Technology teachers want a small beetle that pupils build in one lesson and then watch shuffle across the desk, shaken along on bristles by a vibrating motor. It shows a circuit, an unbalanced rotor and friction in one object. Schools order it from a catalogue as a bag of parts, one per pupil, so it must be cheap. The pupils are ten or older and work under a teacher; the kit is not sold as a toy for younger children.

The beetle has a head with eyes and six legs, and it carries its own battery, of a kind that ordinary shops sell. Pupils have cutters, a small saw and a wire stripper, but no soldering iron. They start and stop the beetle and change the battery with their fingers. It may spend a whole term on a warm classroom shelf with the battery in, and must still run afterwards. It may wander, but must make headway forwards on a smooth desk.

The maker is a school supplier's own workshop with desktop filament printers. It cannot pay for moulding tools, and its one operator has no time to trim prints by hand.

| Need | Target or limit |
|---|---|
| Yearly volume | 400 kits |
| Size ready to run, length × width × height | at most 55 × 55 × 32 mm |
| Mass ready to run | at most 12 g |
| Supply and motor | 3 V, 0.25 W |
| Running time on one battery | 1 h |
| Finger force to fit or remove the battery | at most 5 N |
| Hand force for any other fit | at most 40 N |
| Push on the tip of a leg, from any side | 1 N without a lasting bend |
| Tipped sideways | comes to rest leaning at most 40°, not on its back |
| Building time | one lesson of 45 min |
| Storage with the battery in | one term, then runs |

**Design reasoning**

**What the lesson and the 12 g ask for**

A sideways pull above the beetle's weight, about 0.09 N at 9 g, is ample to make the bristles slip. The electrical joints must survive that shaking without solder. The fits must hold, yet go together by hand. The worst rough handling is a finger on a leg: 1 N at the tip, more than ten times the beetle's weight.

I use x forwards, y to the left and z up, with the bristle tips at z = 0 and the motor's axis at x = 0.

**Battery and motor**

Two AAA cells give 3 V but weigh about 23 g, nearly twice the whole allowance. A CR2032, which ordinary shops sell, weighs 3 g and gives 3 V from one piece, 20 mm across and 3.2 mm high.

A cylindrical pager motor swings a bare weight that fingers and leads can touch. A 1027 coin motor encloses it in a can 10 mm across and 2.7 mm thick, and sticks down flat. The can also hides the rotor that the lesson is to show; whether one opened motor per class will do is still to be asked of the teachers. Its tungsten weight pulls 0.35 g × 2.6 mm × (942 rad/s)² = 0.8 N at 9,000 rpm. The cell sags to about 2.4 V, which gives some 7,000 rpm and 0.5 N, still over five times the beetle's weight.

The motor has 31 Ω and 0.88 mN·m/A. At 7,000 rpm it draws (2.4 − 0.645 V)/31 Ω = 57 mA and gives 0.05 mN·m, inside its rated 0.06. The bush takes about 0.5 N × 0.4 mm × 0.1 = 0.02 mN·m of that; brushes and air take the rest. There is no reducer. The motor's adhesive film, 9.6 mm across, has 72 mm² against 0.8 N.

**Bristles from a toothbrush**

Printed bristles would be thin columns, either with layers across them or hanging in the air during the print. A toothbrush head brings 39 nylon tufts for little money, and the pupil saws off the handle. The free length is 11.5 mm. The tips trail by 3.5°, or 0.7 mm, so they slip forwards more easily than back.

The cell's centre lies 25.5 mm behind the motor. With the other pieces taken over the middle of the tufts, cell and motor shift the centre of mass about 3 mm to the rear. The tuft rows reach about 12 mm either way, so the beetle stands.

**One body, printed on its tail**

At 400 a year without moulding tools, the body is a filament print. Laid flat, the wings over the cell would need support inside a slot 3.8 mm high, which someone would have to dig out. Standing on its tail, the body has its cell slot, brush channel, wire bores and motor pocket running up the build. Leg bosses and eye pads grow out at a slant. The price is that the layers cross the wings, which bend.

The material is PETG. PLA prints as easily but creeps more, and the wings stay sprung all term.

**Wings that hold the cell and make the contacts**

The usual bought cell holder needs solder, and tape does not survive repeated changes. Instead, two wings press the cell down on two runners, with the motor's bare lead ends pinched between. The cell slides in from the tail to two wedges that stop and centre it. It leaves 4.8 mm standing out for finger and thumb. Drawing it back by 10.5 mm breaks the circuit; there is no other switch.

Each gap from runner to pad is 2.8 mm. A 3.2 mm cell with a wire flattened to 0.15 mm lifts the pad by 0.55 mm; a 2.9 mm cell lifts it by 0.25 mm. I estimate the wing at 4.2 N/mm, so it presses with 1.1 to 2.3 N. The arch between the pillars is cut deeper so that the wings bend over more length. A gusset under each root, 7 mm long and 2.7 mm wide, spreads the bending.

**Two leads that cannot be dragged out**

The cell rubs along both contacts each time it moves, so each wire is held at both ends.

- **Red, on the plus face:** it runs back through a 1 mm bore in the left wing, round the tip and forwards under the pad. Its 0.55 mm insulation butts on a 0.35 mm slit at the tip, and its tail jams in a slit lug under the bridge.
- **Blue, on the minus cap:** it comes up through the floor, runs back along the right runner, goes round a notch in the tail and is twisted three times round itself. With the cell home, it lies inside the plus rim.

**A channel for brushes that vary**

The channel is 12.0 mm wide and 4.2 mm high for a head of 11.6 × 4.0 mm. A plain tight fit would suit one brush only. So each wall carries a jaw near the tail that the head pushes out by 0.2 mm, and its slanted face lifts the head against the floor. A slot in the floor, 8 mm wide and 14.7 mm long, lets each half spring with its wall. I estimate 5 N on each wall and about 6 N to push the head in. Heads from 11.4 × 3.9 to 11.8 × 4.1 mm should be gripped.

**Legs and motor pocket**

Printed with the body, the middle and rear legs would hang in the air and need support. Six separate legs print flat and give the pupils something to fit. Each tenon goes into a slot 3 mm deep. Two small ribs crush by 0.15 mm each, which takes less force than interference over the whole tenon; I estimate 28 N.

The motor enters from the front into a pocket 10.3 mm wide. At least 0.4 mm of headroom keeps its film off the deck until it is home.

**Building and service**

1. Peel the brim off the body, saw off the brush handle and strip the leads.
2. Slide the motor under the hood and press it down.
3. Thread the red lead, then the blue one, while the brush channel is empty.
4. Stick on the eyes.
5. Press in the legs while the brush is still off, so that no bristles are crushed.
6. Push in the cell, plus face up, then the brush head.

There are twelve kit pieces and no screws. To change the motor, peel off the eyes, which block its way out, and free the leads.

**Check against the brief**

| Target | Verdict |
|---|---|
| 400 kits a year, no moulding tools or trimming | Met for volume and tools; trimming missed in part: there is no support, but the body's brim must be peeled off, which has to be left to the pupils and counted in their 45 min |
| 55 × 55 × 32 mm | Met: 48.4 mm from cell rim to eye pads, about 47 mm over the feet, about 27.5 mm over the red lead |
| 12 g | Met by estimate: 9 g |
| 3 V, 0.25 W | Met: the motor's rating; about 0.14 W on the sagging cell |
| 1 h | To be tested: 57 mAh of a rated 220, but at a heavy current for this cell |
| Battery force 5 N | Missed by estimate when fitting the thickest cell: its edge climbs ramps of about 30° under the wing tips, which takes 2 × 2.7 N × (tan 47° + 0.3) = 7.4 N, print error included. The ramps must be eased to 10°, for 2 × 2.7 N × (tan 27° + 0.3) = 4.4 N; they need a longer tail, open in the middle for finger and thumb, whose grip on the cell is then to be tested. Removal to be tested: 2.7 N per wing at most, with print error, × 4 faces × 0.3 = 3.2 N |
| Other fits 40 N | To be tested: 28 N for a leg |
| 1 N on a leg tip | Met by calculation for the leg itself: about 38 MPa in the thigh, against some 45 for PETG along the beads; the tenon's hold is to be tested |
| Leaning at most 40° | Met by geometry, with the bristles taken as stiff: the middle foot touches at about 33° |
| 45 min lesson | To be tested: threading the red lead is the slow step |
| One term with the battery in | Missed with the cell pushed home, as the motor then runs it flat; with the cell drawn back to its off position, creep of the wings and of the sprung channel walls is to be tested, and the catch asked for below must also hold the cell there |
| Headway forwards | To be tested |
| Shows a circuit, an unbalanced rotor and friction in one object | Missed in part: the can hides the rotor; an opened motor beside the beetle would show it, if the teachers accept that |
| Low cost | Not costed: bought pieces, print hours and packing must be priced before release |

The cell comes out without a tool, so the kit must stay away from small children, whom a swallowed coin cell can kill. The tail needs a catch that lets the cell out only when fingers make two separate movements at once; it may add a piece and, within the 55 mm allowed, up to 6.6 mm of length. The model that follows has neither this catch nor the gentler ramps, and must not be released without both.

Weak spots, which I accept unless marked open:

- While the rotor stands still, a fresh cell's 3.2 V drives only about 70 mA through its own 14 Ω and the motor, or 70 mA × 31 Ω = 2.2 V, under the 2.3 V at which such a motor is rated to start. Even with a fresh cell the beetle may need a flick. Open: the kit needs a motor rated to start well below 2.2 V.
- A leg yields at about 1.2 N sideways, so the margin is small.
- A wing breaks along its layers if its tip is prised up with about 11 N. With the thickest cell, the rear corner of a bridge may yield slightly. Open: that corner must be thickened before the wings are tested for creep.
- A beetle that has tipped on to a foot stays there until someone sets it upright.

design.py (build123d, millimetres) builds the pieces and their assembly, and ends with product, the parts list, where each made piece names the folder of its shop programs. Its other words: bodies: what moves as one, the first standing still; joins: how the copies of a body hold; joints: a tree, each at 0 in the pose drawn; holds_by: the pair that keeps a setting, or hand, or load; flexible: thin and springy; rattles: tumbles in a closed room; stops: copies that meet at the end of a range; followers: pushed along until they touch; rolls: how it runs on the floor; cables: drawn only; order: each copy with the way it comes from, and how far; show: about six seconds of the product at work; comes_out: pulls right out; along: threaded on before the wire is fixed; flexes: a piece that bends as the hinge; in_place: wound, tied or threaded where it sits; limbs: a latch, tab or flap that bends as part of its piece; yearly: how many are made in a year; spec: the ratings, loads, sizes and flows of such a product; drives: what moves each axis.

FILE: design.py
"""Vibrating beetle: a printed bristlebot kit with a coin motor, a CR2032 cell and a toothbrush head.

x points to the head, y to the beetle's left, z up; the motor's axis is x = y = 0 and the bristle tips are z = 0.
"""

import math

from build123d import *


SIDES = (-1, 1)  # right, left
BASE = (Align.CENTER, Align.CENTER, Align.MIN)
LEAD_IN = 0.3
OVERHANG = 50  # degrees: bosses and eye pads grow out at this slant, as the body is printed on its tail without support

# Deck and brush channel
DECK = 16.5  # top of the floor, the leg bosses and the eye pads
PLATE = 1.0
TAIL = -30.7
KEEL_FRONT = 7.0
KEEL_BOTTOM = 10.6
KEEL_HALF = 7.1  # at the bottom
KEEL_LEAN = 6  # degrees, of its walls
KEEL_CORNER = 2.2
LIP_HALF = 5.2  # the lips hook under the brush head
NOSE_GAP_HALF = 3.0  # between the two stops for the brush's nose
CHANNEL_PLAY = 0.2  # beside and under the brush head
JAW_SPAN = (-29.5, -25.5, -24.5, -22.5)  # a jaw low and far back on each wall, where it gives most: lead-in, crest, back
JAW_SLOPE = 20  # degrees from upright: it lifts the brush head against the floor
JAW_BITE = 0.2  # by which the brush head spreads each wall
FLOOR_SLOT = (8.0, -16.0)  # under the cell, from the tail, so that the floor's halves spring with the walls: width, x of its round end

# Toothbrush head
BRUSH_WIDTH = 11.6
BRUSH_THICK = 4.0
BRUSH_EDGE = 1.2
BRUSH_NOSE_X = -2.0  # centre of the round nose
BRUSH_NECK = [(-24.5, BRUSH_WIDTH / 2), (-27.5, 5.4), (-29.5, 4.7)]  # x, half width, down to the cut
BRUSH_UNDER = DECK - PLATE - BRUSH_THICK
TUFT_D = 1.6
TUFT_DEPTH = 2.5
TUFT_WEB = 0.4  # the tufts' roots are fused to one web inside the head
TUFT_FRONT = 0.8
TUFT_LEAN = 3.5  # degrees: the tips trail, so they slip forward more easily than back
TUFT_PITCH = 2.7
TUFT_ROWS = [(3, 2.5), *[(4, 2.6)] * 8, (4, 2.4)]  # from the nose: tufts in the row, and their pitch across
TUFT_SPREAD = (1.55, 2.35)  # across its filaments, at the head and at the tips
STRAND = 0.32
BRISTLE_FLEX = 1.5  # degrees

# Cell: IEC 60086 CR2032
CELL_D = 20.0
CELL_H = 3.2
CELL_MINUS_D = 16.6
CELL_STEP = 0.6  # the minus cap stands proud of the plus can's rim
CELL_X = -25.5  # at its stops; 4.8 mm of it stand out of the tail, for finger and thumb
RUNNER_H = 0.3
CELL_Z = DECK + RUNNER_H
CELL_TOP = CELL_Z + CELL_H

# Cell holder
CEILING = CELL_TOP + 0.3
CELL_PLAY = 0.15
CHAMBER_X = -19.6  # centre of the arcs of side walls and waist
ARCH = (10.6, 1.6)  # its radius, and that of the curve from pillar to wing
ROOT_RELIEF = (11.2, 0.6, 4.7)  # between the pillars the arch is cut deeper, so that the wings bend over more length: radius, curve, half width
GUSSET = (-15.5, -8.5, 2.0, 2.0)  # under each wing's root, ahead of the cell: rear, front, depth there, y of its inner side
STOP = (6.3, 1.0, 2.4)  # a wedge on each side wall: y of its tip, length there, height
CONTACT_Y = 6.3  # runners, pads and both bare wires lie on these lines
CONTACT_W = 2.2
RUNNER_SPAN = (-29.7, -20.0)  # its flat top
GRIP_SPAN = (-29.4, -28.6, -26.0)  # a pad under each wing tip: its flat, and the end of its front ramp
GRIP_GAP = 2.8  # from runner to pad, unsprung: 0.1 less than the thinnest CR2032
PINCHED = 0.15  # a bare wire's thickness under load: the right runner and the left pad stand back by it
RUNNER_TOP = {-1: CELL_Z - PINCHED, 1: CELL_Z}
GRIP_Z = {side: top + GRIP_GAP for side, top in RUNNER_TOP.items()}

# Abdomen
ABDOMEN = [(TAIL, 7.9), (-28, 9.4), (-25, 10.5), (-20, 11.2), (-16, 10.6), (-13.7, 9.6)]  # x, half width
ABDOMEN_TOP = 21.1
BRIDGE_SPAN = (-18.7, ABDOMEN[-1][0])
BRIDGE_INNER = 5.5
SILL = (-13.5, 4.0, 9.0)  # the floor in the windows, from abdomen to bosses: x, length, half width
WALL_SLOPE = [(-25.2, DECK), (-24, 18.0), (-22, 19.3), (BRIDGE_SPAN[0], 20.8)]  # x, z of the side wall's top

# Wings, unsprung: x, inner edge, foot of the dome, outer edge, underside, crest
WING_ROWS = [
    (TAIL, 4.9, 7.6, 8.3, 20.2, 21.8),
    (-29, 4.9, 8.2, 8.9, 20.2, 22.0),
    (-27.5, 4.4, 8.7, 9.4, 20.2, 22.3),
    (-26, 3.7, 8.9, 9.6, 20.1, 22.6),
    (-24, 2.9, 8.9, 9.6, 20.1, 22.8),
    (-22, 2.3, 8.9, 9.6, 20.0, 23.0),
    (-20, 1.8, 8.7, 9.5, 20.0, 23.1),
    (-18, 1.5, 8.3, 9.0, 20.0, 23.0),
    (-16, 1.3, 7.5, 8.2, 19.9, 22.7),
    (-14, 1.3, 6.3, 7.0, 19.8, 22.3),
    (-12, 1.4, 4.7, 5.4, 19.6, 21.6),
    (-10.2, 1.9, 4.1, 4.8, 19.3, 20.7),
]
WING_RIM = 0.6  # radius
WING_ROOT = (-11.0, 3.8)  # x, y: it springs at the waist, over its gusset
WING_FLEX = 2.1  # degrees, 0.65 mm at the pad

# Waist, from the notch between the wings round the left pillar: x, y, corner radius
WAIST = [(-8.2, 0.6, 0.5), (-11.3, 1.6, 2), (-15, 2.5, 0.6), (-15, 7.9, 0.5), (-12, 5.2, 2.5), (-9.2, 6.3, 0.8), (-8.4, 4.8, 2), (-8.0, 3.4, 0), (-6.5, 3.4, 0)]
WAIST_TOP = 20.9

# Hood
HOOD_X = -1.6
HOOD_R = 7.5
HOOD_CREST = (-0.6, 22.6)  # x, z
HOOD_DOME_R = 17.0
HOOD_SKIRT = 18.0  # it stands clear of the deck ahead of its root
HOOD_ROOT = -5.5
HOOD_REAR = -8.1  # where it sinks into the waist
MOUTH_X = 1.6
MOUTH_R = 12.5
ROOF = (19.4, 20.9)  # underside: where its arc would meet the hood's sides, and in the middle
POCKET_WIDTH = 10.3  # for a 1027 coin motor
BUMP_R = 1.9
BUMPS = [(-16, 8.7, 21.5), (-11, 3.9, 21.35), (-4.6, 4.5, 21.75)]  # tops: on bridge, wing root and hood

# Head and googly eyes
PAD_AT = (8.0, 4.6)
PAD_D = 9.8
PAD_RIB = (11.5, 2.0)  # a rib under each pad: x of its tip, depth at the keel
RIB_WIDTH = 1.2
EYE_AT = (8.6, 4.9)
EYE_D = 6.0
EYE_BACK = 0.5
DOME_D = 5.0
DOME_H = 2.9
DOME_FILM = 0.15
DOME_FLANGE_D = 5.5
PUPIL_D = 3.6
PUPIL_T = 0.4
PUPIL_ROLL = [(0.1, 0.3), (-0.45, 0)]

# Legs
BOSS_AT = (-8.5, 8.2)
BOSS_D = 10.2
BOSS_THICK = 1.5
FAN_AT = (BOSS_AT[0], 6.0)  # the three legs of a side point away from here
FAN_ANGLES = (46, 87, 140)  # from straight ahead
HIP_R = 2.5
HIP_W = 3.2
LEG_T = 1.0
TENON_W = 2.6
TENON_L = 3.0  # and the depth of its socket
SOCKET_R = 6.0  # the hub under each boss, about the legs' fan
SOCKET_EDGE = 0.45
SOCKET_HEEL = [(-11.0, 6.4), (-12.0, 10.8), (-15.4, 8.2)]  # where its rear leaves the keel and the rim, and its point under the floor
SLOT_PLAY = 0.25  # on the sides that the crush ribs press on
CRUSH = 0.15  # by which each rib is too high for the slot
CRUSH_RIB = (0.6, 0.2, 0.3, 1.8)  # width at foot and crest; start of the crest under the deck, and its length
LEG_OUTLINE = [  # from the hip over knee and foot and back: outward, up from the deck, corner radius
    (0, 0, 0), (0, 2.4, 1.2), (4.0, 3.3, 8), (7.2, 3.2, 2.5), (10.8, -1.7, 1.5), (14.0, -2.1, 1.5),
    (15.2, -4.5, 1.2), (13.2, -5.8, 1.1), (12.3, -4.2, 0.6), (9.9, -3.9, 2), (6.5, 1.0, 2), (HIP_W, 0.9, 0.6), (HIP_W, 0, 0),
]

# Coin motor, size 1027; heights from the underside of its base
MOTOR_D = 10.0
MOTOR_H = 2.7
MOTOR_TURN = 9  # its tab points a little to the left
FILM_T = 0.3  # its self-adhesive pad
FILM_TAB = (7.7, 2.8)  # reach, width
FOAM_D = 9.0
FOAM_T = 0.45
TAB = (6.6, 2.4)  # reach, width
MOTOR_Z = DECK + FILM_T
SHEET = 0.2
STAKE = (2.6, 0.25, 0.1, 4)  # dents that hold the can on its base: width, height, depth, number
FLEX_T = 0.1
SHAFT_D = 0.8
COLLAR = (1.4, 0.8)  # diameter, top
WASHER_T = 0.15
MAGNET = (8.8, 4.4, 0.6)  # outside, bore, thickness
BUSH = (1.6, 1.45)  # diameter, length
BUSH_PLAY = 0.04
COMMUTATOR = (4.0, 1.05, 0.15)  # diameter, underside, thickness
CONTACT = (1.4, 0.4, 0.08)  # brush spring: radius of its track, width, thickness
ROTOR_Z = COMMUTATOR[1] + COMMUTATOR[2]
ROTOR = (4.6, 1.1, 290)  # radius, thickness, angle of the fan
WEIGHT = (1.5, 4.4, 120)  # inner and outer radius, angle
COIL = (1.2, 4.3, 72)  # likewise
COIL_ANGLE = 102  # to each side of the weight
COIL_BAND = 0.8

# Leads
LEAD_D = 0.55
BARE_D = 0.24  # AWG 32: seven strands of 0.08, twisted
BARE_BEND = 0.3
LEAD_HOLE = 1.0
BORE_BEND = 2.5
SLIT = 0.35  # it lets the bare wire through and jams on the insulation

# The red lead runs back through the left wing, round its tip, forward under the pad, and through a second bore to the window
RED_HOLE = Vector(-19.3, 5.1, 23.1)  # on top of the wing
RED_BORE = [RED_HOLE, Vector(-21.6, 5.0, 21.35), Vector(TAIL, CONTACT_Y, 20.85)]
RED_RETURN = [Vector(-28.1, CONTACT_Y, 19.3), Vector(-25.2, 7.1, 21.2), Vector(-20.0, 7.0, 21.2), Vector(-16.8, 7.0, 20.0)]
TIP_SLIT = [(-29.8, 20.6), (-29.8, 20.15), (-29.1, GRIP_Z[1])]  # x, z of its bottom, from the bore down to the pad's flat
CLEAT = (-17.0, -14.4, 2.0, 0.9)  # a slit lug under the left bridge that grips the tail: rear, front, width, depth
RED_TAIL = [Vector(-12.2, 7.0, 20.0), Vector(-12.3, 9.3, 20.0), Vector(-13.0, 9.4, 21.2), Vector(-14.0, 9.3, 22.8)]  # out of the left window
RED_UNDER = [Vector(x, CONTACT_Y, GRIP_Z[1] - BARE_D / 2) for x in (TIP_SLIT[-1][0], GRIP_SPAN[1] + BARE_BEND)]  # the plus contact
RED_HOOK = [Vector(-29.2, 6.1, 20.9), Vector(-30.2, CONTACT_Y, 20.85), Vector(-29.9, CONTACT_Y, 20.05)]  # out of the bore and into the slit
RED_END = [*RED_HOOK, *RED_UNDER, *RED_RETURN[1:], *RED_TAIL]
# It is stripped for 10 mm; the next 17 mm of insulation are cut round and slid 6 mm along, which bares it at the pad
RED_SLEEVE = [(RED_UNDER[-1] + RED_RETURN[1]) / 2, *RED_RETURN[1:], RED_TAIL[0], RED_TAIL[1] - Vector(0, BARE_BEND, 0)]

# The blue end, stripped for 20 mm, goes up through the floor, back along the right runner and round the tail's edge, and is twisted round itself
LOOP_LEAN = 40  # degrees: so the loop comes out beside the keel
LOOP = Plane((0, -CONTACT_Y, RUNNER_TOP[-1]), x_dir=(1, 0, 0), z_dir=Vector(0, -1, 0).rotate(Axis.X, -LOOP_LEAN))
BLUE_HOLE_X = -26.6
TAIL_NOTCH = [(-30.3, -2.0), (-30.3, -0.35), (-29.6, 0)]  # its bottom, in the loop's plane
BLUE_START = (-23.6, -2.1)  # where the insulation ends, in the loop's plane
TWIST = (0.27, 0.8, 3)  # radius, pitch and turns

RED_WAY = [  # from the tab up past the left eye and back over the hood
    (5.7, 1.6, 17.4), (7.0, 1.7, 17.4), (7.8, 2.0, 19.1), (6.7, 2.7, 20.6), (5.9, 3.3, 22.7), (4.3, 3.8, 24.0), (0.3, 4.4, 24.6),
    (-7.5, 5.0, 26.4), (-10.8, 5.2, 27.1), (-14.6, 5.3, 26.2), (-17.5, 5.2, 24.6),
    RED_HOLE, (-21.8, 5.1, 21.6), (-24.0, 5.35, 21.2), RED_END[0],
]
BLUE_WAY = [  # from the tab round the hood, under the right boss and up to the floor
    (5.9, 0.2, 17.4), (7.2, -0.4, 17.6), (6.6, -1.7, 17.9), (5.3, -3.3, 18.5), (4.3, -5.4, 19.2), (2.6, -8.0, 18.5), (-1.9, -10.6, 15.6),
    (-4.3, -11.6, 14.2), (-7.3, -12.2, 12.6), (-10.8, -11.4, 11.7), (-13.2, -10.6, 11.7), (-17.9, -8.5, 13.1), (-21.0, -7.8, 14.7),
    LOOP.from_local_coords(BLUE_START),
]


def both_sides(half):
    """A closed outline, anticlockwise, from the points of its left half in the order of x."""
    return [*((x, -y) for x, y in half), *reversed(half)]


def rounded_outline(corners):
    """A face through corners (u, v, radius)."""
    with BuildSketch() as outline:
        Polygon(*(c[:2] for c in corners), align=None)
        for u, v, radius in corners:
            if radius:
                fillet(outline.vertices().sort_by_distance((u, v, 0))[0], radius)
    return outline.sketch


def sector(inner, outer, angle, corner=0.0):
    """A ring's sector about +x."""
    with BuildSketch() as face:
        with BuildLine():
            arcs = [CenterArc((0, 0), radius, -angle / 2, angle) for radius in (inner, outer)]
            for end in (0, 1):
                Line(arcs[0] @ end, arcs[1] @ end)
        make_face()
        if corner:
            fillet(face.vertices(), corner)
    return face.sketch


def round_run(points, d, bend):
    """A wire or a bore through points, with round bends."""
    with BuildPart() as run:
        with BuildLine() as path:
            FilletPolyline(*points, radius=bend)
        with BuildSketch(Plane(points[0], z_dir=Vector(points[1]) - Vector(points[0]))):
            Circle(d / 2)
        sweep(path=path.wire())
    return run.part


def leg_places():
    """Each leg's hip on the deck: x outward, y up."""
    places = []
    for side in SIDES:
        for angle in FAN_ANGLES:
            out = Vector(1, 0, 0).rotate(Axis.Z, side * angle)
            hip = Vector(FAN_AT[0], side * FAN_AT[1], DECK) + out * HIP_R
            across = out.cross(Vector(0, 0, 1))
            places.append(Plane(hip - across * LEG_T / 2, x_dir=out, z_dir=across).location)
    return places


# The forms of which the body is made


def keel():
    """The deck's spine, with the two walls that hide the brush head."""
    past = TAIL - KEEL_CORNER
    plan = rounded_outline([(past, -KEEL_HALF, 0), (KEEL_FRONT, -KEEL_HALF, KEEL_CORNER), (KEEL_FRONT, KEEL_HALF, KEEL_CORNER), (past, KEEL_HALF, 0)])
    with BuildPart() as part:
        extrude(Plane.XY.offset(KEEL_BOTTOM) * plan, DECK - KEEL_BOTTOM, taper=KEEL_LEAN)
        for level, radius in ((0, 1.8), (-1, 0.9)):
            fillet(part.edges().group_by(Axis.Z)[level].filter_by_position(Axis.X, TAIL, KEEL_FRONT + 1), radius)
        split(bisect_by=Plane.YZ.offset(TAIL))
    return part.part


def brush_channel():
    """The brush head slides in from the tail, over the lips, to two slanted stops; the walls spring, and grip it with a jaw each"""
    width, height = BRUSH_WIDTH + 2 * CHANNEL_PLAY, BRUSH_THICK + CHANNEL_PLAY
    middle = DECK - PLATE - height / 2
    stop = BRUSH_NOSE_X + BRUSH_WIDTH / 2 * math.sqrt(2)
    # A jaw's face is tangent to the head's lower edge, less the bite
    edge = Vector(BRUSH_WIDTH / 2 - BRUSH_EDGE, BRUSH_UNDER + BRUSH_EDGE)
    touch = edge + Vector(BRUSH_EDGE, 0).rotate(Axis.Z, -JAW_SLOPE)
    along = Vector(0, BRUSH_EDGE).rotate(Axis.Z, -JAW_SLOPE)
    with BuildPart() as jaw:
        for x, stand in zip(JAW_SPAN, (2 * CHANNEL_PLAY, -JAW_BITE, -JAW_BITE, 2 * CHANNEL_PLAY)):
            low, high = (touch + Vector(stand, 0) + along * k for k in (-1.2, 1.5))
            with BuildSketch(Plane.YZ.offset(x)):
                Polygon(low, (KEEL_HALF, low.Y), (KEEL_HALF, high.Y), high, align=None)
        loft(ruled=True)
    with BuildPart() as part:
        with BuildSketch(Plane.YZ.offset(TAIL)), Locations((0, middle)):
            RectangleRounded(width, height, BRUSH_EDGE)
        extrude(amount=KEEL_FRONT - TAIL)
        add([jaw.part, jaw.part.mirror(Plane.XZ)], mode=Mode.SUBTRACT)
        # Between the lips, with a lead-in
        with BuildSketch():
            Polygon(*both_sides([(TAIL, LIP_HALF + LEAD_IN), (TAIL + 3 * LEAD_IN, LIP_HALF), (KEEL_FRONT, LIP_HALF)]), align=None)
        extrude(amount=middle)
        with BuildSketch():
            Polygon(*both_sides([(TAIL, BRUSH_WIDTH), (stop - BRUSH_WIDTH, BRUSH_WIDTH),
                                 (stop - NOSE_GAP_HALF, NOSE_GAP_HALF), (KEEL_FRONT, NOSE_GAP_HALF)]), align=None)
        extrude(amount=DECK, mode=Mode.INTERSECT)
    return part.part


def abdomen():
    """The floor under the cell, the side walls and the bridges to the wings."""
    above = ABDOMEN_TOP + PLATE
    with BuildPart() as part:
        with BuildSketch(Plane.XY.offset(DECK - PLATE)) as plan:
            with BuildLine():
                mirror(Spline(*ABDOMEN), Plane.XZ)
                for x, half in (ABDOMEN[0], ABDOMEN[-1]):
                    Line((x, -half), (x, half))
            make_face()
            fillet(plan.vertices().group_by(Axis.X)[-1], 0.9)
        extrude(amount=ABDOMEN_TOP - DECK + PLATE, dir=(0, 0, 1))
        fillet(part.edges().filter_by(Plane.XY).filter_by_position(Axis.X, TAIL + 1, 0), 0.6)
        with BuildSketch(Plane.XZ):
            with BuildLine():
                Spline(*WALL_SLOPE)
                Polyline(WALL_SLOPE[-1], (BRIDGE_SPAN[0], above), (TAIL, above), (TAIL, DECK), WALL_SLOPE[0])
            make_face()
        extrude(amount=CELL_D, both=True, mode=Mode.SUBTRACT)
        with Locations((CHAMBER_X, 0, DECK)):
            Box(CELL_D, 2 * BRIDGE_INNER, CELL_D, align=BASE, mode=Mode.SUBTRACT)
        with Locations((SILL[0], 0, DECK - PLATE)):
            Box(SILL[1], 2 * SILL[2], PLATE, align=BASE)
    return part.part


def wing():
    """The left wing: a dome on a plate with a round rim."""
    r = WING_RIM
    with BuildPart() as part:
        for x, inner, foot, outer, under, crest in WING_ROWS:
            rim, ridge, quarter = under + 2 * r, (inner + foot) / 2, (foot - inner) / 4
            with BuildSketch(Plane.YZ.offset(x)):
                with BuildLine():
                    Line((inner + r, under), (outer - r, under))
                    ThreePointArc((outer - r, under), (outer, under + r), (outer - r, rim))
                    Line((outer - r, rim), (foot, rim))
                    Bezier((foot, rim), (foot - quarter * 0.6, (rim + crest) / 2), (ridge + quarter, crest), (ridge, crest))
                    Bezier((ridge, crest), (ridge - quarter, crest), (inner, (under + r + crest) / 2), (inner, under + r))
                    TangentArc((inner, under + r), (inner + r, under), tangent=(0, -1))
                make_face()
        loft()
    return part.part


def waist():
    """Two pillars and the plate between them, from which the wings spring."""
    plan = rounded_outline([*((x, -y, radius) for x, y, radius in WAIST), *reversed(WAIST)])
    with BuildPart() as part:
        extrude(Plane.XY.offset(DECK - PLATE) * plan, WAIST_TOP - DECK + PLATE, dir=(0, 0, 1))
        fillet(part.edges().group_by(Axis.Z)[-1], 0.4)
    return part.part


def motor_pocket():
    """Takes a 1027 coin motor from the front, with headroom to keep its adhesive pad off the deck until it is home."""
    with BuildPart() as part:
        with BuildSketch(Plane.YZ.offset(-MOTOR_D)):
            with BuildLine():
                Polyline((-HOOD_R, ROOF[0]), (-HOOD_R, DECK), (HOOD_R, DECK), (HOOD_R, ROOF[0]))
                ThreePointArc((HOOD_R, ROOF[0]), (0, ROOF[1]), (-HOOD_R, ROOF[0]))
            make_face()
        extrude(amount=2 * MOTOR_D, dir=(1, 0, 0))
        with BuildSketch():
            Circle(POCKET_WIDTH / 2)
            Rectangle(MOTOR_D, POCKET_WIDTH, align=(Align.MIN, Align.CENTER))
        extrude(amount=HOOD_CREST[1], mode=Mode.INTERSECT)
    return part.part


def hood():
    """The domed thorax over the motor."""
    with BuildPart() as part:
        with Locations((HOOD_X, 0, DECK - PLATE)):
            Cylinder(HOOD_R, MOTOR_D, align=BASE)
        with Locations((HOOD_CREST[0], 0, HOOD_CREST[1] - HOOD_DOME_R)):
            Sphere(HOOD_DOME_R, rotation=(0, 90, 0), mode=Mode.INTERSECT)
        fillet(part.edges().filter_by_position(Axis.Z, ROOF[0], HOOD_CREST[1]), 0.8)
        with Locations((MOUTH_X + MOUTH_R, 0, 0)):
            Cylinder(MOUTH_R, 2 * DECK, align=BASE, mode=Mode.SUBTRACT)
        with Locations((HOOD_ROOT, 0, HOOD_SKIRT)):
            Box(2 * MOTOR_D, 2 * MOTOR_D, MOTOR_D, align=(Align.MIN, Align.CENTER, Align.MAX), mode=Mode.SUBTRACT)
        add(motor_pocket(), mode=Mode.SUBTRACT)
        split(bisect_by=Plane.YZ.offset(HOOD_REAR))
    return part.part


def lobes(at, d, thick):
    """A round plate on each side, flush with the deck, that runs out to the rear in a point: the eye pads, or the leg bosses."""
    rim = Vector(0, d / 2).rotate(Axis.Z, OVERHANG)
    heel = d / 2 / math.sin(math.radians(OVERHANG))
    with BuildPart() as part:
        with BuildSketch(Plane.XY.offset(DECK - thick)):
            with Locations(*((at[0], side * at[1]) for side in SIDES)):
                Circle(d / 2)
                Polygon(rim, (-heel, 0), (rim.X, -rim.Y), align=None)
            with Locations((at[0], 0)):
                Rectangle(d / 3, 2 * at[1], align=(Align.MAX, Align.CENTER))
        extrude(amount=thick)
        fillet(part.edges().filter_by(Plane.XY), 0.25)
    return part.part


def socket_hub():
    """Under the left boss: it deepens the leg slots, and rises to the floor at the rear"""
    root, _, point = SOCKET_HEEL
    under, height = Plane.XY.offset(DECK - TENON_L), TENON_L - PLATE / 2
    with BuildPart() as part:
        with Locations(under * Location(FAN_AT)):
            Cylinder(SOCKET_R, height, align=BASE)
        chamfer(part.edges().sort_by(Axis.Z)[0], SOCKET_EDGE)
        with BuildSketch(under):
            with Locations(BOSS_AT):
                Circle(BOSS_D / 2 - LEAD_IN)
            Polygon(root, (0, root[1]), (0, 2 * BOSS_D), (point[0], 2 * BOSS_D), point, align=None, mode=Mode.INTERSECT)
        extrude(amount=height, dir=(0, 0, 1), mode=Mode.INTERSECT)
        with BuildSketch(under):
            Polygon(*SOCKET_HEEL, align=None)
        extrude(amount=height, dir=(0, 0, 1))
        split(bisect_by=Plane((point[0], 0, DECK - PLATE), z_dir=(1, 0, 1)))
    return part.part


def bump():
    """A low round boss, with its top at z = 0."""
    with BuildPart() as part:
        with BuildSketch(Plane.XZ):
            with BuildLine():
                arc = CenterArc((0, -BUMP_R), BUMP_R, 30, 60)
                Polyline(arc @ 1, (0, (arc @ 0).Y), arc @ 0)
            make_face()
        revolve(axis=Axis.Z)
    return part.part


def arch(radius, curve):
    """A round room from the deck to the wings, with a curve at its top."""
    with BuildPart() as part:
        with Locations((CHAMBER_X, 0, DECK)):
            Cylinder(radius, CEILING - DECK, align=BASE)
        fillet(part.edges().sort_by(Axis.Z)[-1], curve)
    return part.part


def cell_slot():
    """Room for the CR2032 between the side walls, open at the tail; ahead of it the waist arches from the pillars to the wings."""
    radius = CELL_D / 2 + CELL_PLAY
    with BuildPart() as part:
        add(arch(*ROOT_RELIEF[:2]))
        Box(2 * CELL_D, 2 * ROOT_RELIEF[2], 2 * CEILING, mode=Mode.INTERSECT)
        add(arch(*ARCH))
        split(bisect_by=Plane.YZ.offset(BRIDGE_SPAN[1]))
        with BuildSketch(Plane.XY.offset(DECK)):
            with Locations((CHAMBER_X, 0)):
                Circle(radius)
                Rectangle(CELL_D, 2 * radius, align=(Align.MAX, Align.CENTER))
            split(bisect_by=Plane.YZ.offset(BRIDGE_SPAN[1]), keep=Keep.BOTTOM)
        extrude(amount=CEILING - DECK)
    return part.part


def cell_holder():
    """Two wedges that stop and centre the cell, two runners that carry it, and a pad under each wing tip that presses it down"""
    tip, length, height = STOP
    wall = CELL_D / 2 + 2 * CELL_PLAY
    face = CELL_X + CELL_D / 2 * math.sqrt(2)  # at 45 degrees, tangent to the cell
    with BuildPart() as part:
        with BuildSketch(Plane.XY.offset(DECK)):
            mirror(Polygon((face - wall, wall), (face - tip, tip), (face - tip + length, tip), (face - tip + length, wall), align=None), Plane.XZ)
        extrude(amount=height, dir=(0, 0, 1))
        for side in SIDES:
            with BuildSketch(Plane.XZ.offset(-side * CONTACT_Y)):
                Polygon((TAIL, DECK), (RUNNER_SPAN[1], DECK), *((x, RUNNER_TOP[side]) for x in reversed(RUNNER_SPAN)), align=None)
                Polygon((TAIL, CEILING), *((x, GRIP_Z[side]) for x in GRIP_SPAN[:2]), (GRIP_SPAN[2], CEILING),
                        (GRIP_SPAN[2], CEILING + LEAD_IN), (TAIL, CEILING + LEAD_IN), align=None)
            extrude(amount=CONTACT_W / 2, both=True)
    return part.part


def gusset():
    """Under the left wing's root: it spreads the bending along the wing"""
    rear, front, depth, inner = GUSSET
    with BuildPart() as part:
        with BuildSketch(Plane.XZ.offset(-inner)):
            Polygon((rear, CEILING), (front, CEILING - depth), (front, CEILING), align=None)
        extrude(amount=ROOT_RELIEF[2] - inner, dir=(0, 1, 0))
    return part.part


def cleat():
    """The lug under the left bridge; pulled up into its slit, the red tail jams"""
    rear, front, width, depth = CLEAT
    mouth = CEILING - depth
    with BuildPart() as part:
        with BuildSketch(Plane.XZ.offset(-RED_RETURN[-1].Y)):
            Polygon((rear, CEILING), (rear + depth, mouth), (front, mouth), (front, CEILING), align=None)
        extrude(amount=width / 2, both=True)
        with BuildSketch(Plane.YZ.offset(rear)), Locations((RED_RETURN[-1].Y, mouth)):
            Rectangle(SLIT, depth, align=(Align.CENTER, Align.MIN))
            Polygon((-LEAD_HOLE / 2, 0), (LEAD_HOLE / 2, 0), (0, LEAD_HOLE / 2), align=None)
        extrude(amount=front - rear, mode=Mode.SUBTRACT)
    return part.part


# Printed pieces


def make_body():
    left_wing, left_hub, left_gusset = wing(), socket_hub(), gusset()
    with BuildPart() as body:
        for form in (keel(), abdomen(), waist(), hood(), lobes(PAD_AT, PAD_D, PLATE), lobes(BOSS_AT, BOSS_D, BOSS_THICK),
                     left_hub, left_hub.mirror(Plane.XZ), left_wing, left_wing.mirror(Plane.XZ)):
            add(form)
        with Locations(*((x, side * y, top) for x, y, top in BUMPS for side in SIDES)):
            add(bump())
        add(cell_slot(), mode=Mode.SUBTRACT)
        add(brush_channel(), mode=Mode.SUBTRACT)
        add([cell_holder(), cleat(), left_gusset, left_gusset.mirror(Plane.XZ)])
        # The slot in the floor
        width, end = FLOOR_SLOT
        with BuildSketch(Plane.XY.offset(DECK)), Locations((TAIL, 0)):
            SlotOverall(2 * (end - TAIL), width)
        extrude(amount=-PLATE, mode=Mode.SUBTRACT)
        # A rib under each eye pad
        under, heel = DECK - PLATE, KEEL_FRONT - KEEL_CORNER
        for side in SIDES:
            with BuildSketch(Plane.XZ.offset(side * PAD_AT[1])):
                Polygon((heel, under - PAD_RIB[1]), (PAD_RIB[0], under), (heel, under), align=None)
            extrude(amount=RIB_WIDTH / 2, both=True)
        # Leg slots
        for place in leg_places():
            mouth = Plane(place * Location(((TENON_W - SLOT_PLAY) / 2, 0, (LEG_T + SLOT_PLAY) / 2), (90, 0, 0)))
            with BuildSketch(mouth):
                Rectangle(TENON_W + SLOT_PLAY, LEG_T + SLOT_PLAY)
            extrude(amount=TENON_L, mode=Mode.SUBTRACT)
        # The red lead's two bores, and the slit that guides its bare part from the wing's tip on to the pad
        top, bend, tip = RED_BORE
        through = [top + (top - bend).normalized() * LEAD_HOLE, bend, tip + (tip - bend).normalized() * LEAD_HOLE]
        for bore in (through, RED_RETURN):
            add(round_run(bore, LEAD_HOLE, BORE_BEND), mode=Mode.SUBTRACT)
        with BuildSketch(Plane.XZ.offset(-CONTACT_Y)):
            Polygon(*TIP_SLIT, (TAIL, GRIP_Z[1]), (TAIL, TIP_SLIT[0][1]), align=None)
        extrude(amount=SLIT / 2, both=True, mode=Mode.SUBTRACT)
        # The blue lead's hole, and the notch that guides it from the runner round the tail's edge
        with Locations(LOOP * Location((BLUE_HOLE_X, -PLATE, 0), (90, 0, 0))):
            Cylinder(LEAD_HOLE / 2, 3 * PLATE, mode=Mode.SUBTRACT)
        with BuildSketch(LOOP):
            Polygon(*TAIL_NOTCH, (TAIL_NOTCH[-1][0], PLATE / 2), (TAIL, PLATE / 2), (TAIL, TAIL_NOTCH[0][1]), align=None)
        extrude(amount=BARE_D, both=True, mode=Mode.SUBTRACT)
    return body.part


def make_leg():
    """A flat strip with a solid tenon, pressed in up to the hip's shoulder; two crush ribs force it into one corner of its slot."""
    foot, crest, start, length = CRUSH_RIB
    high, end = SLOT_PLAY + CRUSH, LEAD_IN - TENON_L
    tenon = [(TENON_W, 0, 0), (TENON_W, end, 0), (TENON_W - LEAD_IN, -TENON_L, 0), (LEAD_IN, -TENON_L, 0), (0, end, 0)]
    with BuildPart() as leg:
        extrude(rounded_outline(LEG_OUTLINE + tenon), LEG_T, dir=(0, 0, 1))
        # One rib on the tenon's face and one on its inner edge, each with a ramp that leads in
        for seat in (Plane((TENON_W / 2, 0, LEG_T)), Plane((0, 0, LEG_T / 2), x_dir=(0, 0, 1), z_dir=(-1, 0, 0))):
            with BuildSketch(seat):
                Rectangle(foot, -end, align=(Align.CENTER, Align.MAX))
            with BuildSketch(seat.offset(high)), Locations((0, -start)):
                Rectangle(crest, length, align=(Align.CENTER, Align.MAX))
            loft()
    return leg.part


# Bought: cell, toothbrush and eyes


def make_cell():
    """CR2032, plus face up; the minus cap stands on z = 0, with the gasket's groove round it."""
    rim, cap = CELL_D / 2, CELL_MINUS_D / 2
    section = rounded_outline([(0, 0, 0), (cap, 0, 0.3), (cap, CELL_STEP + 0.2, 0), (cap + 0.4, CELL_STEP + 0.2, 0),
                               (cap + 0.4, CELL_STEP, 0), (rim, CELL_STEP, 0.7), (rim, CELL_H, 0.35), (0, CELL_H, 0)])
    with BuildPart() as cell:
        revolve(Plane.XZ * section, Axis.Z)
    return cell.part


def tuft_places():
    return [(TUFT_FRONT - row * TUFT_PITCH, (k - (count - 1) / 2) * pitch)
            for row, (count, pitch) in enumerate(TUFT_ROWS) for k in range(count)]


def tuft_roots():
    """The tufts' ends inside the head, and the web that they are fused to"""
    edge = [(TUFT_FRONT - row * TUFT_PITCH, (count - 1) / 2 * pitch) for row, (count, pitch) in enumerate(TUFT_ROWS)]
    with BuildPart() as part:
        with BuildSketch(Plane.XY.offset(BRUSH_UNDER)):
            with Locations(*tuft_places()):
                Circle(TUFT_D / 2)
        extrude(amount=TUFT_DEPTH)
        with BuildSketch(Plane.XY.offset(BRUSH_UNDER + TUFT_DEPTH)):
            Polygon(*both_sides(edge[::-1]), align=None)
        extrude(amount=-TUFT_WEB)
    return part.part


def make_brush_head():
    """A toothbrush's head, with the handle cut off at the neck"""
    half = BRUSH_WIDTH / 2
    cut_x, cut_half = BRUSH_NECK[-1]
    with BuildPart() as head:
        with BuildSketch(Plane.XY.offset(BRUSH_UNDER)):
            with BuildLine():
                CenterArc((BRUSH_NOSE_X, 0), half, -90, 180)
                flank = Line((BRUSH_NOSE_X, half), BRUSH_NECK[0])
                neck = Spline(*BRUSH_NECK, tangents=((-1, 0), (-1, -0.4)))
                mirror([flank, neck], Plane.XZ)
                Line((cut_x, -cut_half), (cut_x, cut_half))
            make_face()
        extrude(amount=BRUSH_THICK, dir=(0, 0, 1))
        fillet(head.edges().filter_by(Plane.XY).filter_by_position(Axis.X, cut_x + 1, KEEL_FRONT), BRUSH_EDGE)
        add(tuft_roots(), mode=Mode.SUBTRACT)
    return head.part


def make_bristles():
    """39 tufts of nylon filaments, which spread toward their tips."""
    trail = BRUSH_UNDER * math.tan(math.radians(TUFT_LEAN))
    ends = ((BRUSH_UNDER, 0, TUFT_SPREAD[0]), (0, -trail, TUFT_SPREAD[1]))
    with BuildPart() as tuft:
        for way in (Vector(), *(Vector(1, 0).rotate(Axis.Z, angle) for angle in range(0, 360, 60))):
            for z, x, d in ends:
                with BuildSketch(Plane.XY.offset(z)), Locations(Vector(x, 0) + way * d * (1 - STRAND) / 2):
                    Circle(d * STRAND / 2)
            loft()
    with BuildPart() as bristles:
        add(tuft_roots())
        with Locations(*tuft_places()):
            add(tuft.part)
    return bristles.part


def make_eye_back():
    with BuildPart() as back:
        Cylinder(EYE_D / 2, EYE_BACK, align=BASE)
        fillet(back.edges().sort_by(Axis.Z)[-1], 0.15)
    return back.part


def make_eye_dome():
    with BuildPart() as dome:
        with BuildSketch(Plane.XZ):
            for film, mode in ((0, Mode.ADD), (DOME_FILM, Mode.SUBTRACT)):
                with Locations((0, DOME_H - DOME_D / 2)):
                    Circle(DOME_D / 2 - film, mode=mode)
                    Rectangle(DOME_D - 2 * film, DOME_D, align=(Align.CENTER, Align.MAX), mode=mode)
            Rectangle(DOME_D, 2 * DOME_H, align=(Align.MIN, Align.MIN), mode=Mode.INTERSECT)
            # The flange by which it is sealed to the back
            with Locations((DOME_D / 2, 0)):
                Rectangle((DOME_FLANGE_D - DOME_D) / 2, DOME_FILM, align=(Align.MIN, Align.MIN))
        revolve(axis=Axis.Z)
    return dome.part


def make_eye_pupil():
    with BuildPart() as pupil:
        Cylinder(PUPIL_D / 2, PUPIL_T, align=BASE)
    return pupil.part


# Bought: the coin motor's fixed parts, with the tab along +x


def ring(outside, bore, under, thick):
    with BuildPart() as part:
        with BuildSketch(Plane.XY.offset(under)):
            Circle(outside / 2)
            if bore:
                Circle(bore / 2, mode=Mode.SUBTRACT)
        extrude(amount=thick)
    return part.part


def tabbed_disc(d, tab, corner):
    with BuildSketch() as outline:
        Circle(d / 2)
        RectangleRounded(*tab, corner, align=(Align.MIN, Align.CENTER))
    return outline.sketch


def make_motor_film():
    with BuildPart() as film:
        extrude(tabbed_disc(MOTOR_D - 2 * SHEET, FILM_TAB, 0.8), -FILM_T)
    return film.part


def make_motor_base():
    """Steel plate with the terminal tab, and a drawn collar for the shaft"""
    with BuildPart() as base:
        extrude(tabbed_disc(MOTOR_D - 2 * SHEET, TAB, 0.3), SHEET)
        Cylinder(COLLAR[0] / 2, COLLAR[1], align=BASE)
        Hole(SHAFT_D / 2)
    return base.part


def make_motor_can():
    with BuildPart() as can:
        Cylinder(MOTOR_D / 2, MOTOR_H, align=BASE)
        fillet(can.edges().sort_by(Axis.Z)[-1], 0.35)
        Cylinder(MOTOR_D / 2 - SHEET, MOTOR_H - SHEET, align=BASE, mode=Mode.SUBTRACT)
        Hole(SHAFT_D / 2)
        Box(MOTOR_D, TAB[1], SHEET + FLEX_T, align=(Align.MIN, Align.CENTER, Align.MIN), mode=Mode.SUBTRACT)
        width, height, depth, number = STAKE
        dent = Plane.XY.offset(SHEET) * sector(MOTOR_D / 2 - depth, MOTOR_D, math.degrees(2 * width / MOTOR_D))
        with PolarLocations(0, number, start_angle=45):
            add(extrude(dent, height, dir=(0, 0, 1), mode=Mode.PRIVATE), mode=Mode.SUBTRACT)
    return can.part


def make_motor_foam():
    return ring(FOAM_D, 0, MOTOR_H, FOAM_T)


def make_motor_circuit():
    """Flexible circuit from the two solder pads on the tab to the brush springs."""
    with BuildPart() as circuit:
        extrude(Plane.XY.offset(SHEET) * tabbed_disc(MAGNET[0], TAB, 0.3), FLEX_T)
        Hole(COLLAR[0] / 2)
    return circuit.part


def make_motor_resin():
    """The bead of resin over the solder joints."""
    under, nose = SHEET + FLEX_T, TAB[0] - LEAD_IN
    section = rounded_outline([(MOTOR_D / 2 - 0.5, under, 0), (nose, under, 0), (nose, under + 0.8, 0.4), (MOTOR_D / 2 - 0.5, MOTOR_H - 0.3, 0)])
    with BuildPart() as resin:
        extrude(Plane.XZ * section, TAB[1] / 2, both=True)
        fillet(resin.edges().filter_by(Plane.XZ).filter_by_position(Axis.Z, under + 0.1, MOTOR_H).filter_by_position(Axis.X, MOTOR_D / 2, TAB[0]), 0.3)
        Cylinder(MOTOR_D / 2, MOTOR_H, align=BASE, mode=Mode.SUBTRACT)
    return resin.part


def make_motor_shaft():
    return ring(SHAFT_D, 0, 0, MOTOR_H)


def make_motor_magnet():
    return ring(MAGNET[0], MAGNET[1], SHEET + FLEX_T, MAGNET[2])  # four poles


def make_motor_washer():
    return ring(BUSH[0], SHAFT_D, COLLAR[1], WASHER_T)


def make_motor_contact():
    """A brush spring: soldered to the circuit, it rises to the commutator"""
    track, width, thick = CONTACT
    low, high = SHEET + FLEX_T, COMMUTATOR[1] - thick
    line = [(-0.9, low), (-0.5, low), (0.3, high), (0.5, high)]
    with BuildPart() as spring:
        with BuildSketch(Plane.YZ.offset(track)):
            Polygon(*line, *((y, z + thick) for y, z in reversed(line)), align=None)
        extrude(amount=width / 2, both=True)
    return spring.part


# Bought: the stripped ends of the motor's leads, which are the cell's only contacts


def make_red_lead_end():
    return round_run(RED_END, BARE_D, BARE_BEND)


def make_red_lead_sleeve():
    """The insulation on the red tail."""
    with BuildPart() as sleeve:
        add(round_run(RED_SLEEVE, LEAD_D, BARE_BEND))
        add(round_run(RED_SLEEVE, BARE_D, BARE_BEND), mode=Mode.SUBTRACT)
    return sleeve.part


def make_blue_lead_end():
    """A closed loop round the floor, drawn tight"""
    orbit, pitch, turns = TWIST
    r, under = BARE_D / 2, BLUE_START[1]
    rise, fall = BLUE_HOLE_X - LEAD_HOLE / 2 + r, TAIL_NOTCH[0][0] - r
    loop = [BLUE_START, (rise, under), (rise, r), (TAIL_NOTCH[2][0], r), (fall, TAIL_NOTCH[1][1] + r),
            (fall, under + r), (fall + pitch, under, orbit), (rise, under, orbit)]
    twist = [Vector(rise + pitch * (0.75 + k / 6), under) + Vector(0, 0, orbit).rotate(Axis.X, 60 * k) for k in range(1, 6 * turns)]
    loop, twist = ([LOOP.from_local_coords(point) for point in run] for run in (loop, twist))
    with BuildPart() as wire:
        with BuildLine() as path:
            FilletPolyline(*loop, radius=BARE_BEND)
            Spline(loop[-1], *twist, tangents=(loop[-1] - loop[-2], twist[-1] - twist[-2]))
        with BuildSketch(Plane(loop[0], z_dir=loop[1] - loop[0])):
            Circle(r)
        sweep(path=path.wire())
    return wire.part


# Bought: the coin motor's rotor, with the weight along +x


def make_motor_bush():
    return ring(BUSH[0], SHAFT_D + BUSH_PLAY, COLLAR[1] + WASHER_T, BUSH[1])


def make_motor_commutator():
    return ring(COMMUTATOR[0], BUSH[0], *COMMUTATOR[1:])  # six plated segments


def make_motor_weight():
    """Tungsten half moon"""
    with BuildPart() as weight:
        extrude(Plane.XY.offset(ROTOR_Z) * sector(*WEIGHT, 0.3), ROTOR[1], dir=(0, 0, 1))
    return weight.part


def make_motor_coil():
    """A flat coil without iron"""
    with BuildPart() as coil:
        with BuildSketch(Plane.XY.offset(ROTOR_Z)):
            add(sector(*COIL, 0.6))
            add(sector(COIL[0] + COIL_BAND, COIL[1] - COIL_BAND, COIL[2] / 2, 0.3), mode=Mode.SUBTRACT)
        extrude(amount=ROTOR[1], dir=(0, 0, 1))
    return coil.part


def make_motor_rotor():
    """The resin fan that is moulded round bush, coils and weight"""
    with BuildPart() as rotor:
        with BuildSketch(Plane.XY.offset(ROTOR_Z)):
            Circle(COMMUTATOR[0] / 2)
            add(sector(BUSH[0], ROTOR[0], ROTOR[2]))
            Circle(BUSH[0] / 2, mode=Mode.SUBTRACT)
            add(sector(*WEIGHT, 0.3), mode=Mode.SUBTRACT)
            for side in SIDES:
                add(sector(*COIL, 0.6), rotation=side * COIL_ANGLE, mode=Mode.SUBTRACT)
        extrude(amount=ROTOR[1], dir=(0, 0, 1))
    return rotor.part

if __name__ == "__main__":
    motor = Location((0, 0, MOTOR_Z), (0, 0, MOTOR_TURN))
    eyes = [Location((EYE_AT[0], side * EYE_AT[1], DECK)) for side in SIDES]
    leg, coil, contact = make_leg(), make_motor_coil(), make_motor_contact()
    eye_back, eye_dome, eye_pupil = make_eye_back(), make_eye_dome(), make_eye_pupil()
    assembly = Compound(children=[
        Location() * make_body(),  # Body-1
        *[place * leg for place in leg_places()],  # Leg
        Location((CELL_X, 0, CELL_Z)) * make_cell(),  # Cell-1
        Location() * make_brush_head(),  # Brush head-1
        Location() * make_bristles(),  # Bristles-1
        *[eye * eye_back for eye in eyes],  # Eye back
        *[eye * Location((0, 0, EYE_BACK)) * eye_dome for eye in eyes],  # Eye dome
        *[eye * Location((*roll, EYE_BACK)) * eye_pupil for eye, roll in zip(eyes, PUPIL_ROLL)],  # Eye pupil
        Location() * make_red_lead_end(),  # Red lead end-1
        Location() * make_red_lead_sleeve(),  # Red lead sleeve-1
        Location() * make_blue_lead_end(),  # Blue lead end-1
        motor * make_motor_film(),  # Motor film-1
        motor * make_motor_base(),  # Motor base-1
        motor * make_motor_can(),  # Motor can-1
        motor * make_motor_foam(),  # Motor foam-1
        motor * make_motor_circuit(),  # Motor circuit-1
        motor * make_motor_resin(),  # Motor resin-1
        motor * make_motor_shaft(),  # Motor shaft-1
        motor * make_motor_magnet(),  # Motor magnet-1
        motor * make_motor_washer(),  # Motor washer-1
        *[motor * Rotation(0, 0, side * 45) * contact for side in SIDES],  # Motor contact
        motor * make_motor_rotor(),  # Motor rotor-1
        motor * make_motor_bush(),  # Motor bush-1
        motor * make_motor_commutator(),  # Motor commutator-1
        motor * make_motor_weight(),  # Motor weight-1
        *[motor * Rotation(0, 0, side * COIL_ANGLE) * coil for side in SIDES],  # Motor coil
    ])


def lead(finish, points):
    """A wire on the beetle; at each point it heads between the run before and the run after."""
    runs = [(Vector(b) - Vector(a)).normalized() for a, b in zip(points, points[1:])]
    ways = [(before + after).normalized() for before, after in zip(runs[:1] + runs, runs + runs[-1:])]
    return {"d": LEAD_D, "finish": finish, "through": [["beetle", list(point), list(way)] for point, way in zip(points, ways)]}


def wing_limb(name, side, carried):
    x, y = WING_ROOT
    near, far = sorted((side * 1.0, side * max(row[3] for row in WING_ROWS)))
    return {"name": name, "of": "Body-1", "box": [[TAIL - 1, near, GRIP_Z[-1] - 0.1], [x, far, HOOD_CREST[1] + 1]],
            "at": [x, side * y, WAIST_TOP], "axis": [0, 1, 0], "range": [0, WING_FLEX], "with": carried}


def scuttle(half_turns):
    """At each half turn of the rotor the beetle rocks over on its bristles and slips forward."""
    return [{"move": {"rotor": 180 * k, "bristle flex": BRISTLE_FLEX * (-1) ** k, "roll": 2 * k}, "seconds": 0.2, "steady": True} for k in half_turns]


FILAMENT = "PETG"  # it creeps less than PLA where the wings are sprung
GREEN, RED, BLUE = "#3fb558 plastic", "#a81e24 plastic", "#1f3478 plastic"
MOTOR = "coin vibration motor 1027, 3 V 0.25 W, 9000 rpm, with leads"
LEAD = "motor lead AWG 32, PVC on tinned copper"  # the leads come on the motor; their ends are listed apart
TOOTHBRUSH = "toothbrush head, 39 tufts, handle cut off"
EYE = "googly eye 6 mm, self-adhesive"
WINGS = ("right wing", "left wing")
LEGS = [f"Leg-{n + 1}" for n in range(len(SIDES) * len(FAN_ANGLES))]
STATOR = [f"Motor {part}-1" for part in ("film", "base", "can", "foam", "circuit", "resin", "shaft", "magnet", "washer", "contact")] + ["Motor contact-2"]
ROTATING = [f"Motor {part}-1" for part in ("rotor", "bush", "commutator", "weight", "coil")] + ["Motor coil-2"]
LEAD_ENDS = ["Red lead end-1", "Red lead sleeve-1", "Blue lead end-1"]
EYES = [[f"Eye {part}-{n}" for part in ("back", "dome", "pupil")] for n in (1, 2)]
CELL_OFF = -10.5  # the minus cap has left the blue end
CELL_OUT = TAIL - CELL_D / 2 - CELL_X

product = {
    "name": "Vibrating beetle bristlebot",
    "yearly": 400,  # a school supplier's own kit, printed in batches
    "pieces": {
        "Body": {"folder": "body", "material": FILAMENT, "finish": GREEN},
        "Leg": {"folder": "leg", "material": FILAMENT, "finish": GREEN},
        "Cell": {"bought": "CR2032 lithium coin cell 3 V 220 mAh", "finish": "stainless steel", "material": "stainless steel 430", "grams": 3.0},
        "Brush head": {"bought": TOOTHBRUSH, "finish": "white plastic", "material": "PP", "grams": 1.0},
        "Bristles": {"bought": TOOTHBRUSH, "finish": "#e8ecf0 plastic", "material": "PA6", "grams": 0.7},
        "Eye back": {"bought": EYE, "finish": "white plastic", "material": "PVC", "grams": 0.02},
        "Eye dome": {"bought": EYE, "finish": "clear", "material": "PET", "grams": 0.01},
        "Eye pupil": {"bought": EYE, "finish": "black plastic", "material": "PVC", "grams": 0.005, "rattles": True},
        "Red lead end": {"bought": "red " + LEAD, "finish": "tin", "material": "copper", "grams": 0.008, "flexible": True},
        "Red lead sleeve": {"bought": "red " + LEAD, "finish": RED, "material": "PVC", "grams": 0.004, "flexible": True},
        "Blue lead end": {"bought": "blue " + LEAD, "finish": "tin", "material": "copper", "grams": 0.007, "flexible": True},
        "Motor film": {"bought": MOTOR, "finish": "white plastic", "material": "PET", "grams": 0.03},
        "Motor base": {"bought": MOTOR, "finish": "nickel", "material": "steel DC01", "grams": 0.12},
        "Motor can": {"bought": MOTOR, "finish": "nickel", "material": "steel DC01", "grams": 0.23},
        "Motor foam": {"bought": MOTOR, "finish": "black rubber", "material": "foam", "grams": 0.01},
        "Motor circuit": {"bought": MOTOR, "finish": "#b8741a plastic", "material": "polyimide", "grams": 0.01},
        "Motor resin": {"bought": MOTOR, "finish": "#a8834a plastic", "material": "resin", "grams": 0.01},
        "Motor shaft": {"bought": MOTOR, "finish": "stainless steel", "material": "stainless steel 420", "grams": 0.01},
        "Motor magnet": {"bought": MOTOR, "finish": "nickel", "material": "NdFeB", "grams": 0.2},
        "Motor washer": {"bought": MOTOR, "finish": "white plastic", "material": "PTFE", "grams": 0.0005},
        "Motor contact": {"bought": MOTOR, "finish": "brass", "material": "phosphor bronze", "grams": 0.0004, "flexible": True},
        "Motor rotor": {"bought": MOTOR, "finish": "black plastic", "material": "PBT-GF30", "grams": 0.03},
        "Motor bush": {"bought": MOTOR, "finish": "bronze", "material": "sintered bronze", "grams": 0.01},
        "Motor commutator": {"bought": MOTOR, "finish": "brass", "material": "FR4", "grams": 0.003},
        "Motor weight": {"bought": MOTOR, "finish": "blackened steel", "material": "tungsten", "grams": 0.35},
        "Motor coil": {"bought": MOTOR, "finish": "copper", "material": "copper", "grams": 0.05},
    },
    "bodies": {
        "bristles": ["Bristles-1"],
        "beetle": ["Body-1", "Brush head-1", *LEAD_ENDS, *LEGS, *EYES[0], *EYES[1], *STATOR],
        "rotor": ROTATING,
        "cell": ["Cell-1"],
    },
    "joins": [
        *[[name, "Body-1", "press"] for name in LEGS],
        # Each wall springs with its half of the floor: 5 N on this head, and it grips heads from 11.4 x 3.9 to 11.8 x 4.1
        ["Brush head-1", "Body-1", "press"],
        ["Motor film-1", "Body-1", "glue"],  # the motor's own self-adhesive pad, 70 mm2 against 0.8 N
        *[[eye[0], "Body-1", "glue"] for eye in EYES],  # self-adhesive, and peeled off to change the motor
    ],
    "joints": [
        {"name": "bristle flex", "type": "hinge", "on": "bristles", "moves": "beetle", "at": [TUFT_FRONT - TUFT_PITCH * (len(TUFT_ROWS) - 1) / 2, 0, BRUSH_UNDER],
         "axis": [0, 1, 0], "range": [-BRISTLE_FLEX, BRISTLE_FLEX], "flexes": "Bristles-1"},
        {"name": "rotor", "type": "hinge", "on": "beetle", "moves": "rotor", "at": [0, 0, MOTOR_Z + ROTOR_Z], "axis": [0, 0, 1]},
        # The wings are drawn unsprung, with their pads in the cell. Each presses its contact with about 1.7 N, and grips cells from 2.9 to 3.2.
        {"name": "cell", "type": "slide", "on": "beetle", "moves": "cell", "at": [CELL_X, 0, CELL_Z], "axis": [1, 0, 0],
         "range": [CELL_OUT, 0], "comes_out": True, "holds_by": ["Body-1", "Cell-1"]},
    ],
    "limbs": [wing_limb(*wing) for wing in zip(WINGS, SIDES, ([], LEAD_ENDS[:2]))],
    "followers": [{"joint": name, "between": ["Body-1", "Cell-1"], "toward": -1} for name in WINGS],
    "stops": [{"joint": "cell", "at": 0, "between": ["Cell-1", "Body-1"]}],
    # Direct drive, 31 ohm and 0.00088 N m per A, rated at 3 V. The weight, 0.35 g at 2.6 mm, pulls 0.8 N round at 9000 rpm,
    # and 0.5 N at the 7000 rpm that the cell keeps up: six times what the beetle weighs. It rocks the beetle on its leaning bristles.
    "drives": [{"joint": "rotor", "by": ["Motor magnet-1", "Motor rotor-1"], "rated": 0.00006, "peak": 0.000085, "speed": 54000, "brake": False}],
    # One rail: the CR2032, 3 V, which sags to 2.4 V at 55 mA running and gives 70 mA at the start; its own 14 ohm limit a short.
    # There is no driver, sensor, fuse or switch: drawing the cell stops the motor. It comes out by hand, so the kit is not for small children.
    # Plus face > red end, pinched under the left wing > red lead > tab > flexible circuit > contact > commutator > coils >
    # commutator > other contact > tab > blue lead > blue end, pinched on the right runner > minus cap.
    # Both ends lie along the cell's way, rise out of a groove and are fast at either side, against the cell's drag: the red one by its
    # insulation, which butts on the tip's slit and jams in the cleat, and the blue one as a closed loop, 1.3 mm inside the plus rim.
    "cables": [lead(RED, RED_WAY), lead(BLUE, BLUE_WAY)],
    "order": [
        {"put": ["Body-1"]},
        {"put": STATOR + ROTATING, "path": [[0, 0, LEAD_IN], [20, 0, 0]]},  # in under the hood, then down on its pad
        {"put": LEAD_ENDS[:2], "in_place": "threaded"},  # through both bores, drawn tight, and pulled up into the cleat
        {"put": LEAD_ENDS[2:], "in_place": "threaded"},  # through the floor, round the tail's edge, and twisted three times
        {"put": EYES[0], "from": [0, 0, 1], "travel": 10},
        {"put": EYES[1], "from": [0, 0, 1], "travel": 10},
        {"put": LEGS, "from": [0, 0, 1], "travel": 12},
        {"put": ["Cell-1"], "from": [-1, 0, 0], "travel": 20},
        {"put": ["Brush head-1", "Bristles-1"], "from": [-1, 0, 0], "travel": 40},
    ],
    "rolls": {"along": [1, 0, 0], "wheels": []},  # it has no wheels, and creeps forward on its bristles
    "show": [
        *scuttle(range(1, 15)),
        {"move": {"cell": CELL_OFF, "bristle flex": 0}, "seconds": 1},
        {"move": {"cell": 0}, "seconds": 0.8},
        *scuttle(range(15, 23)),
    ],
    "spec": {"grams": 9, "volts": 3, "watts": 0.25, "run_hours": 1},
}
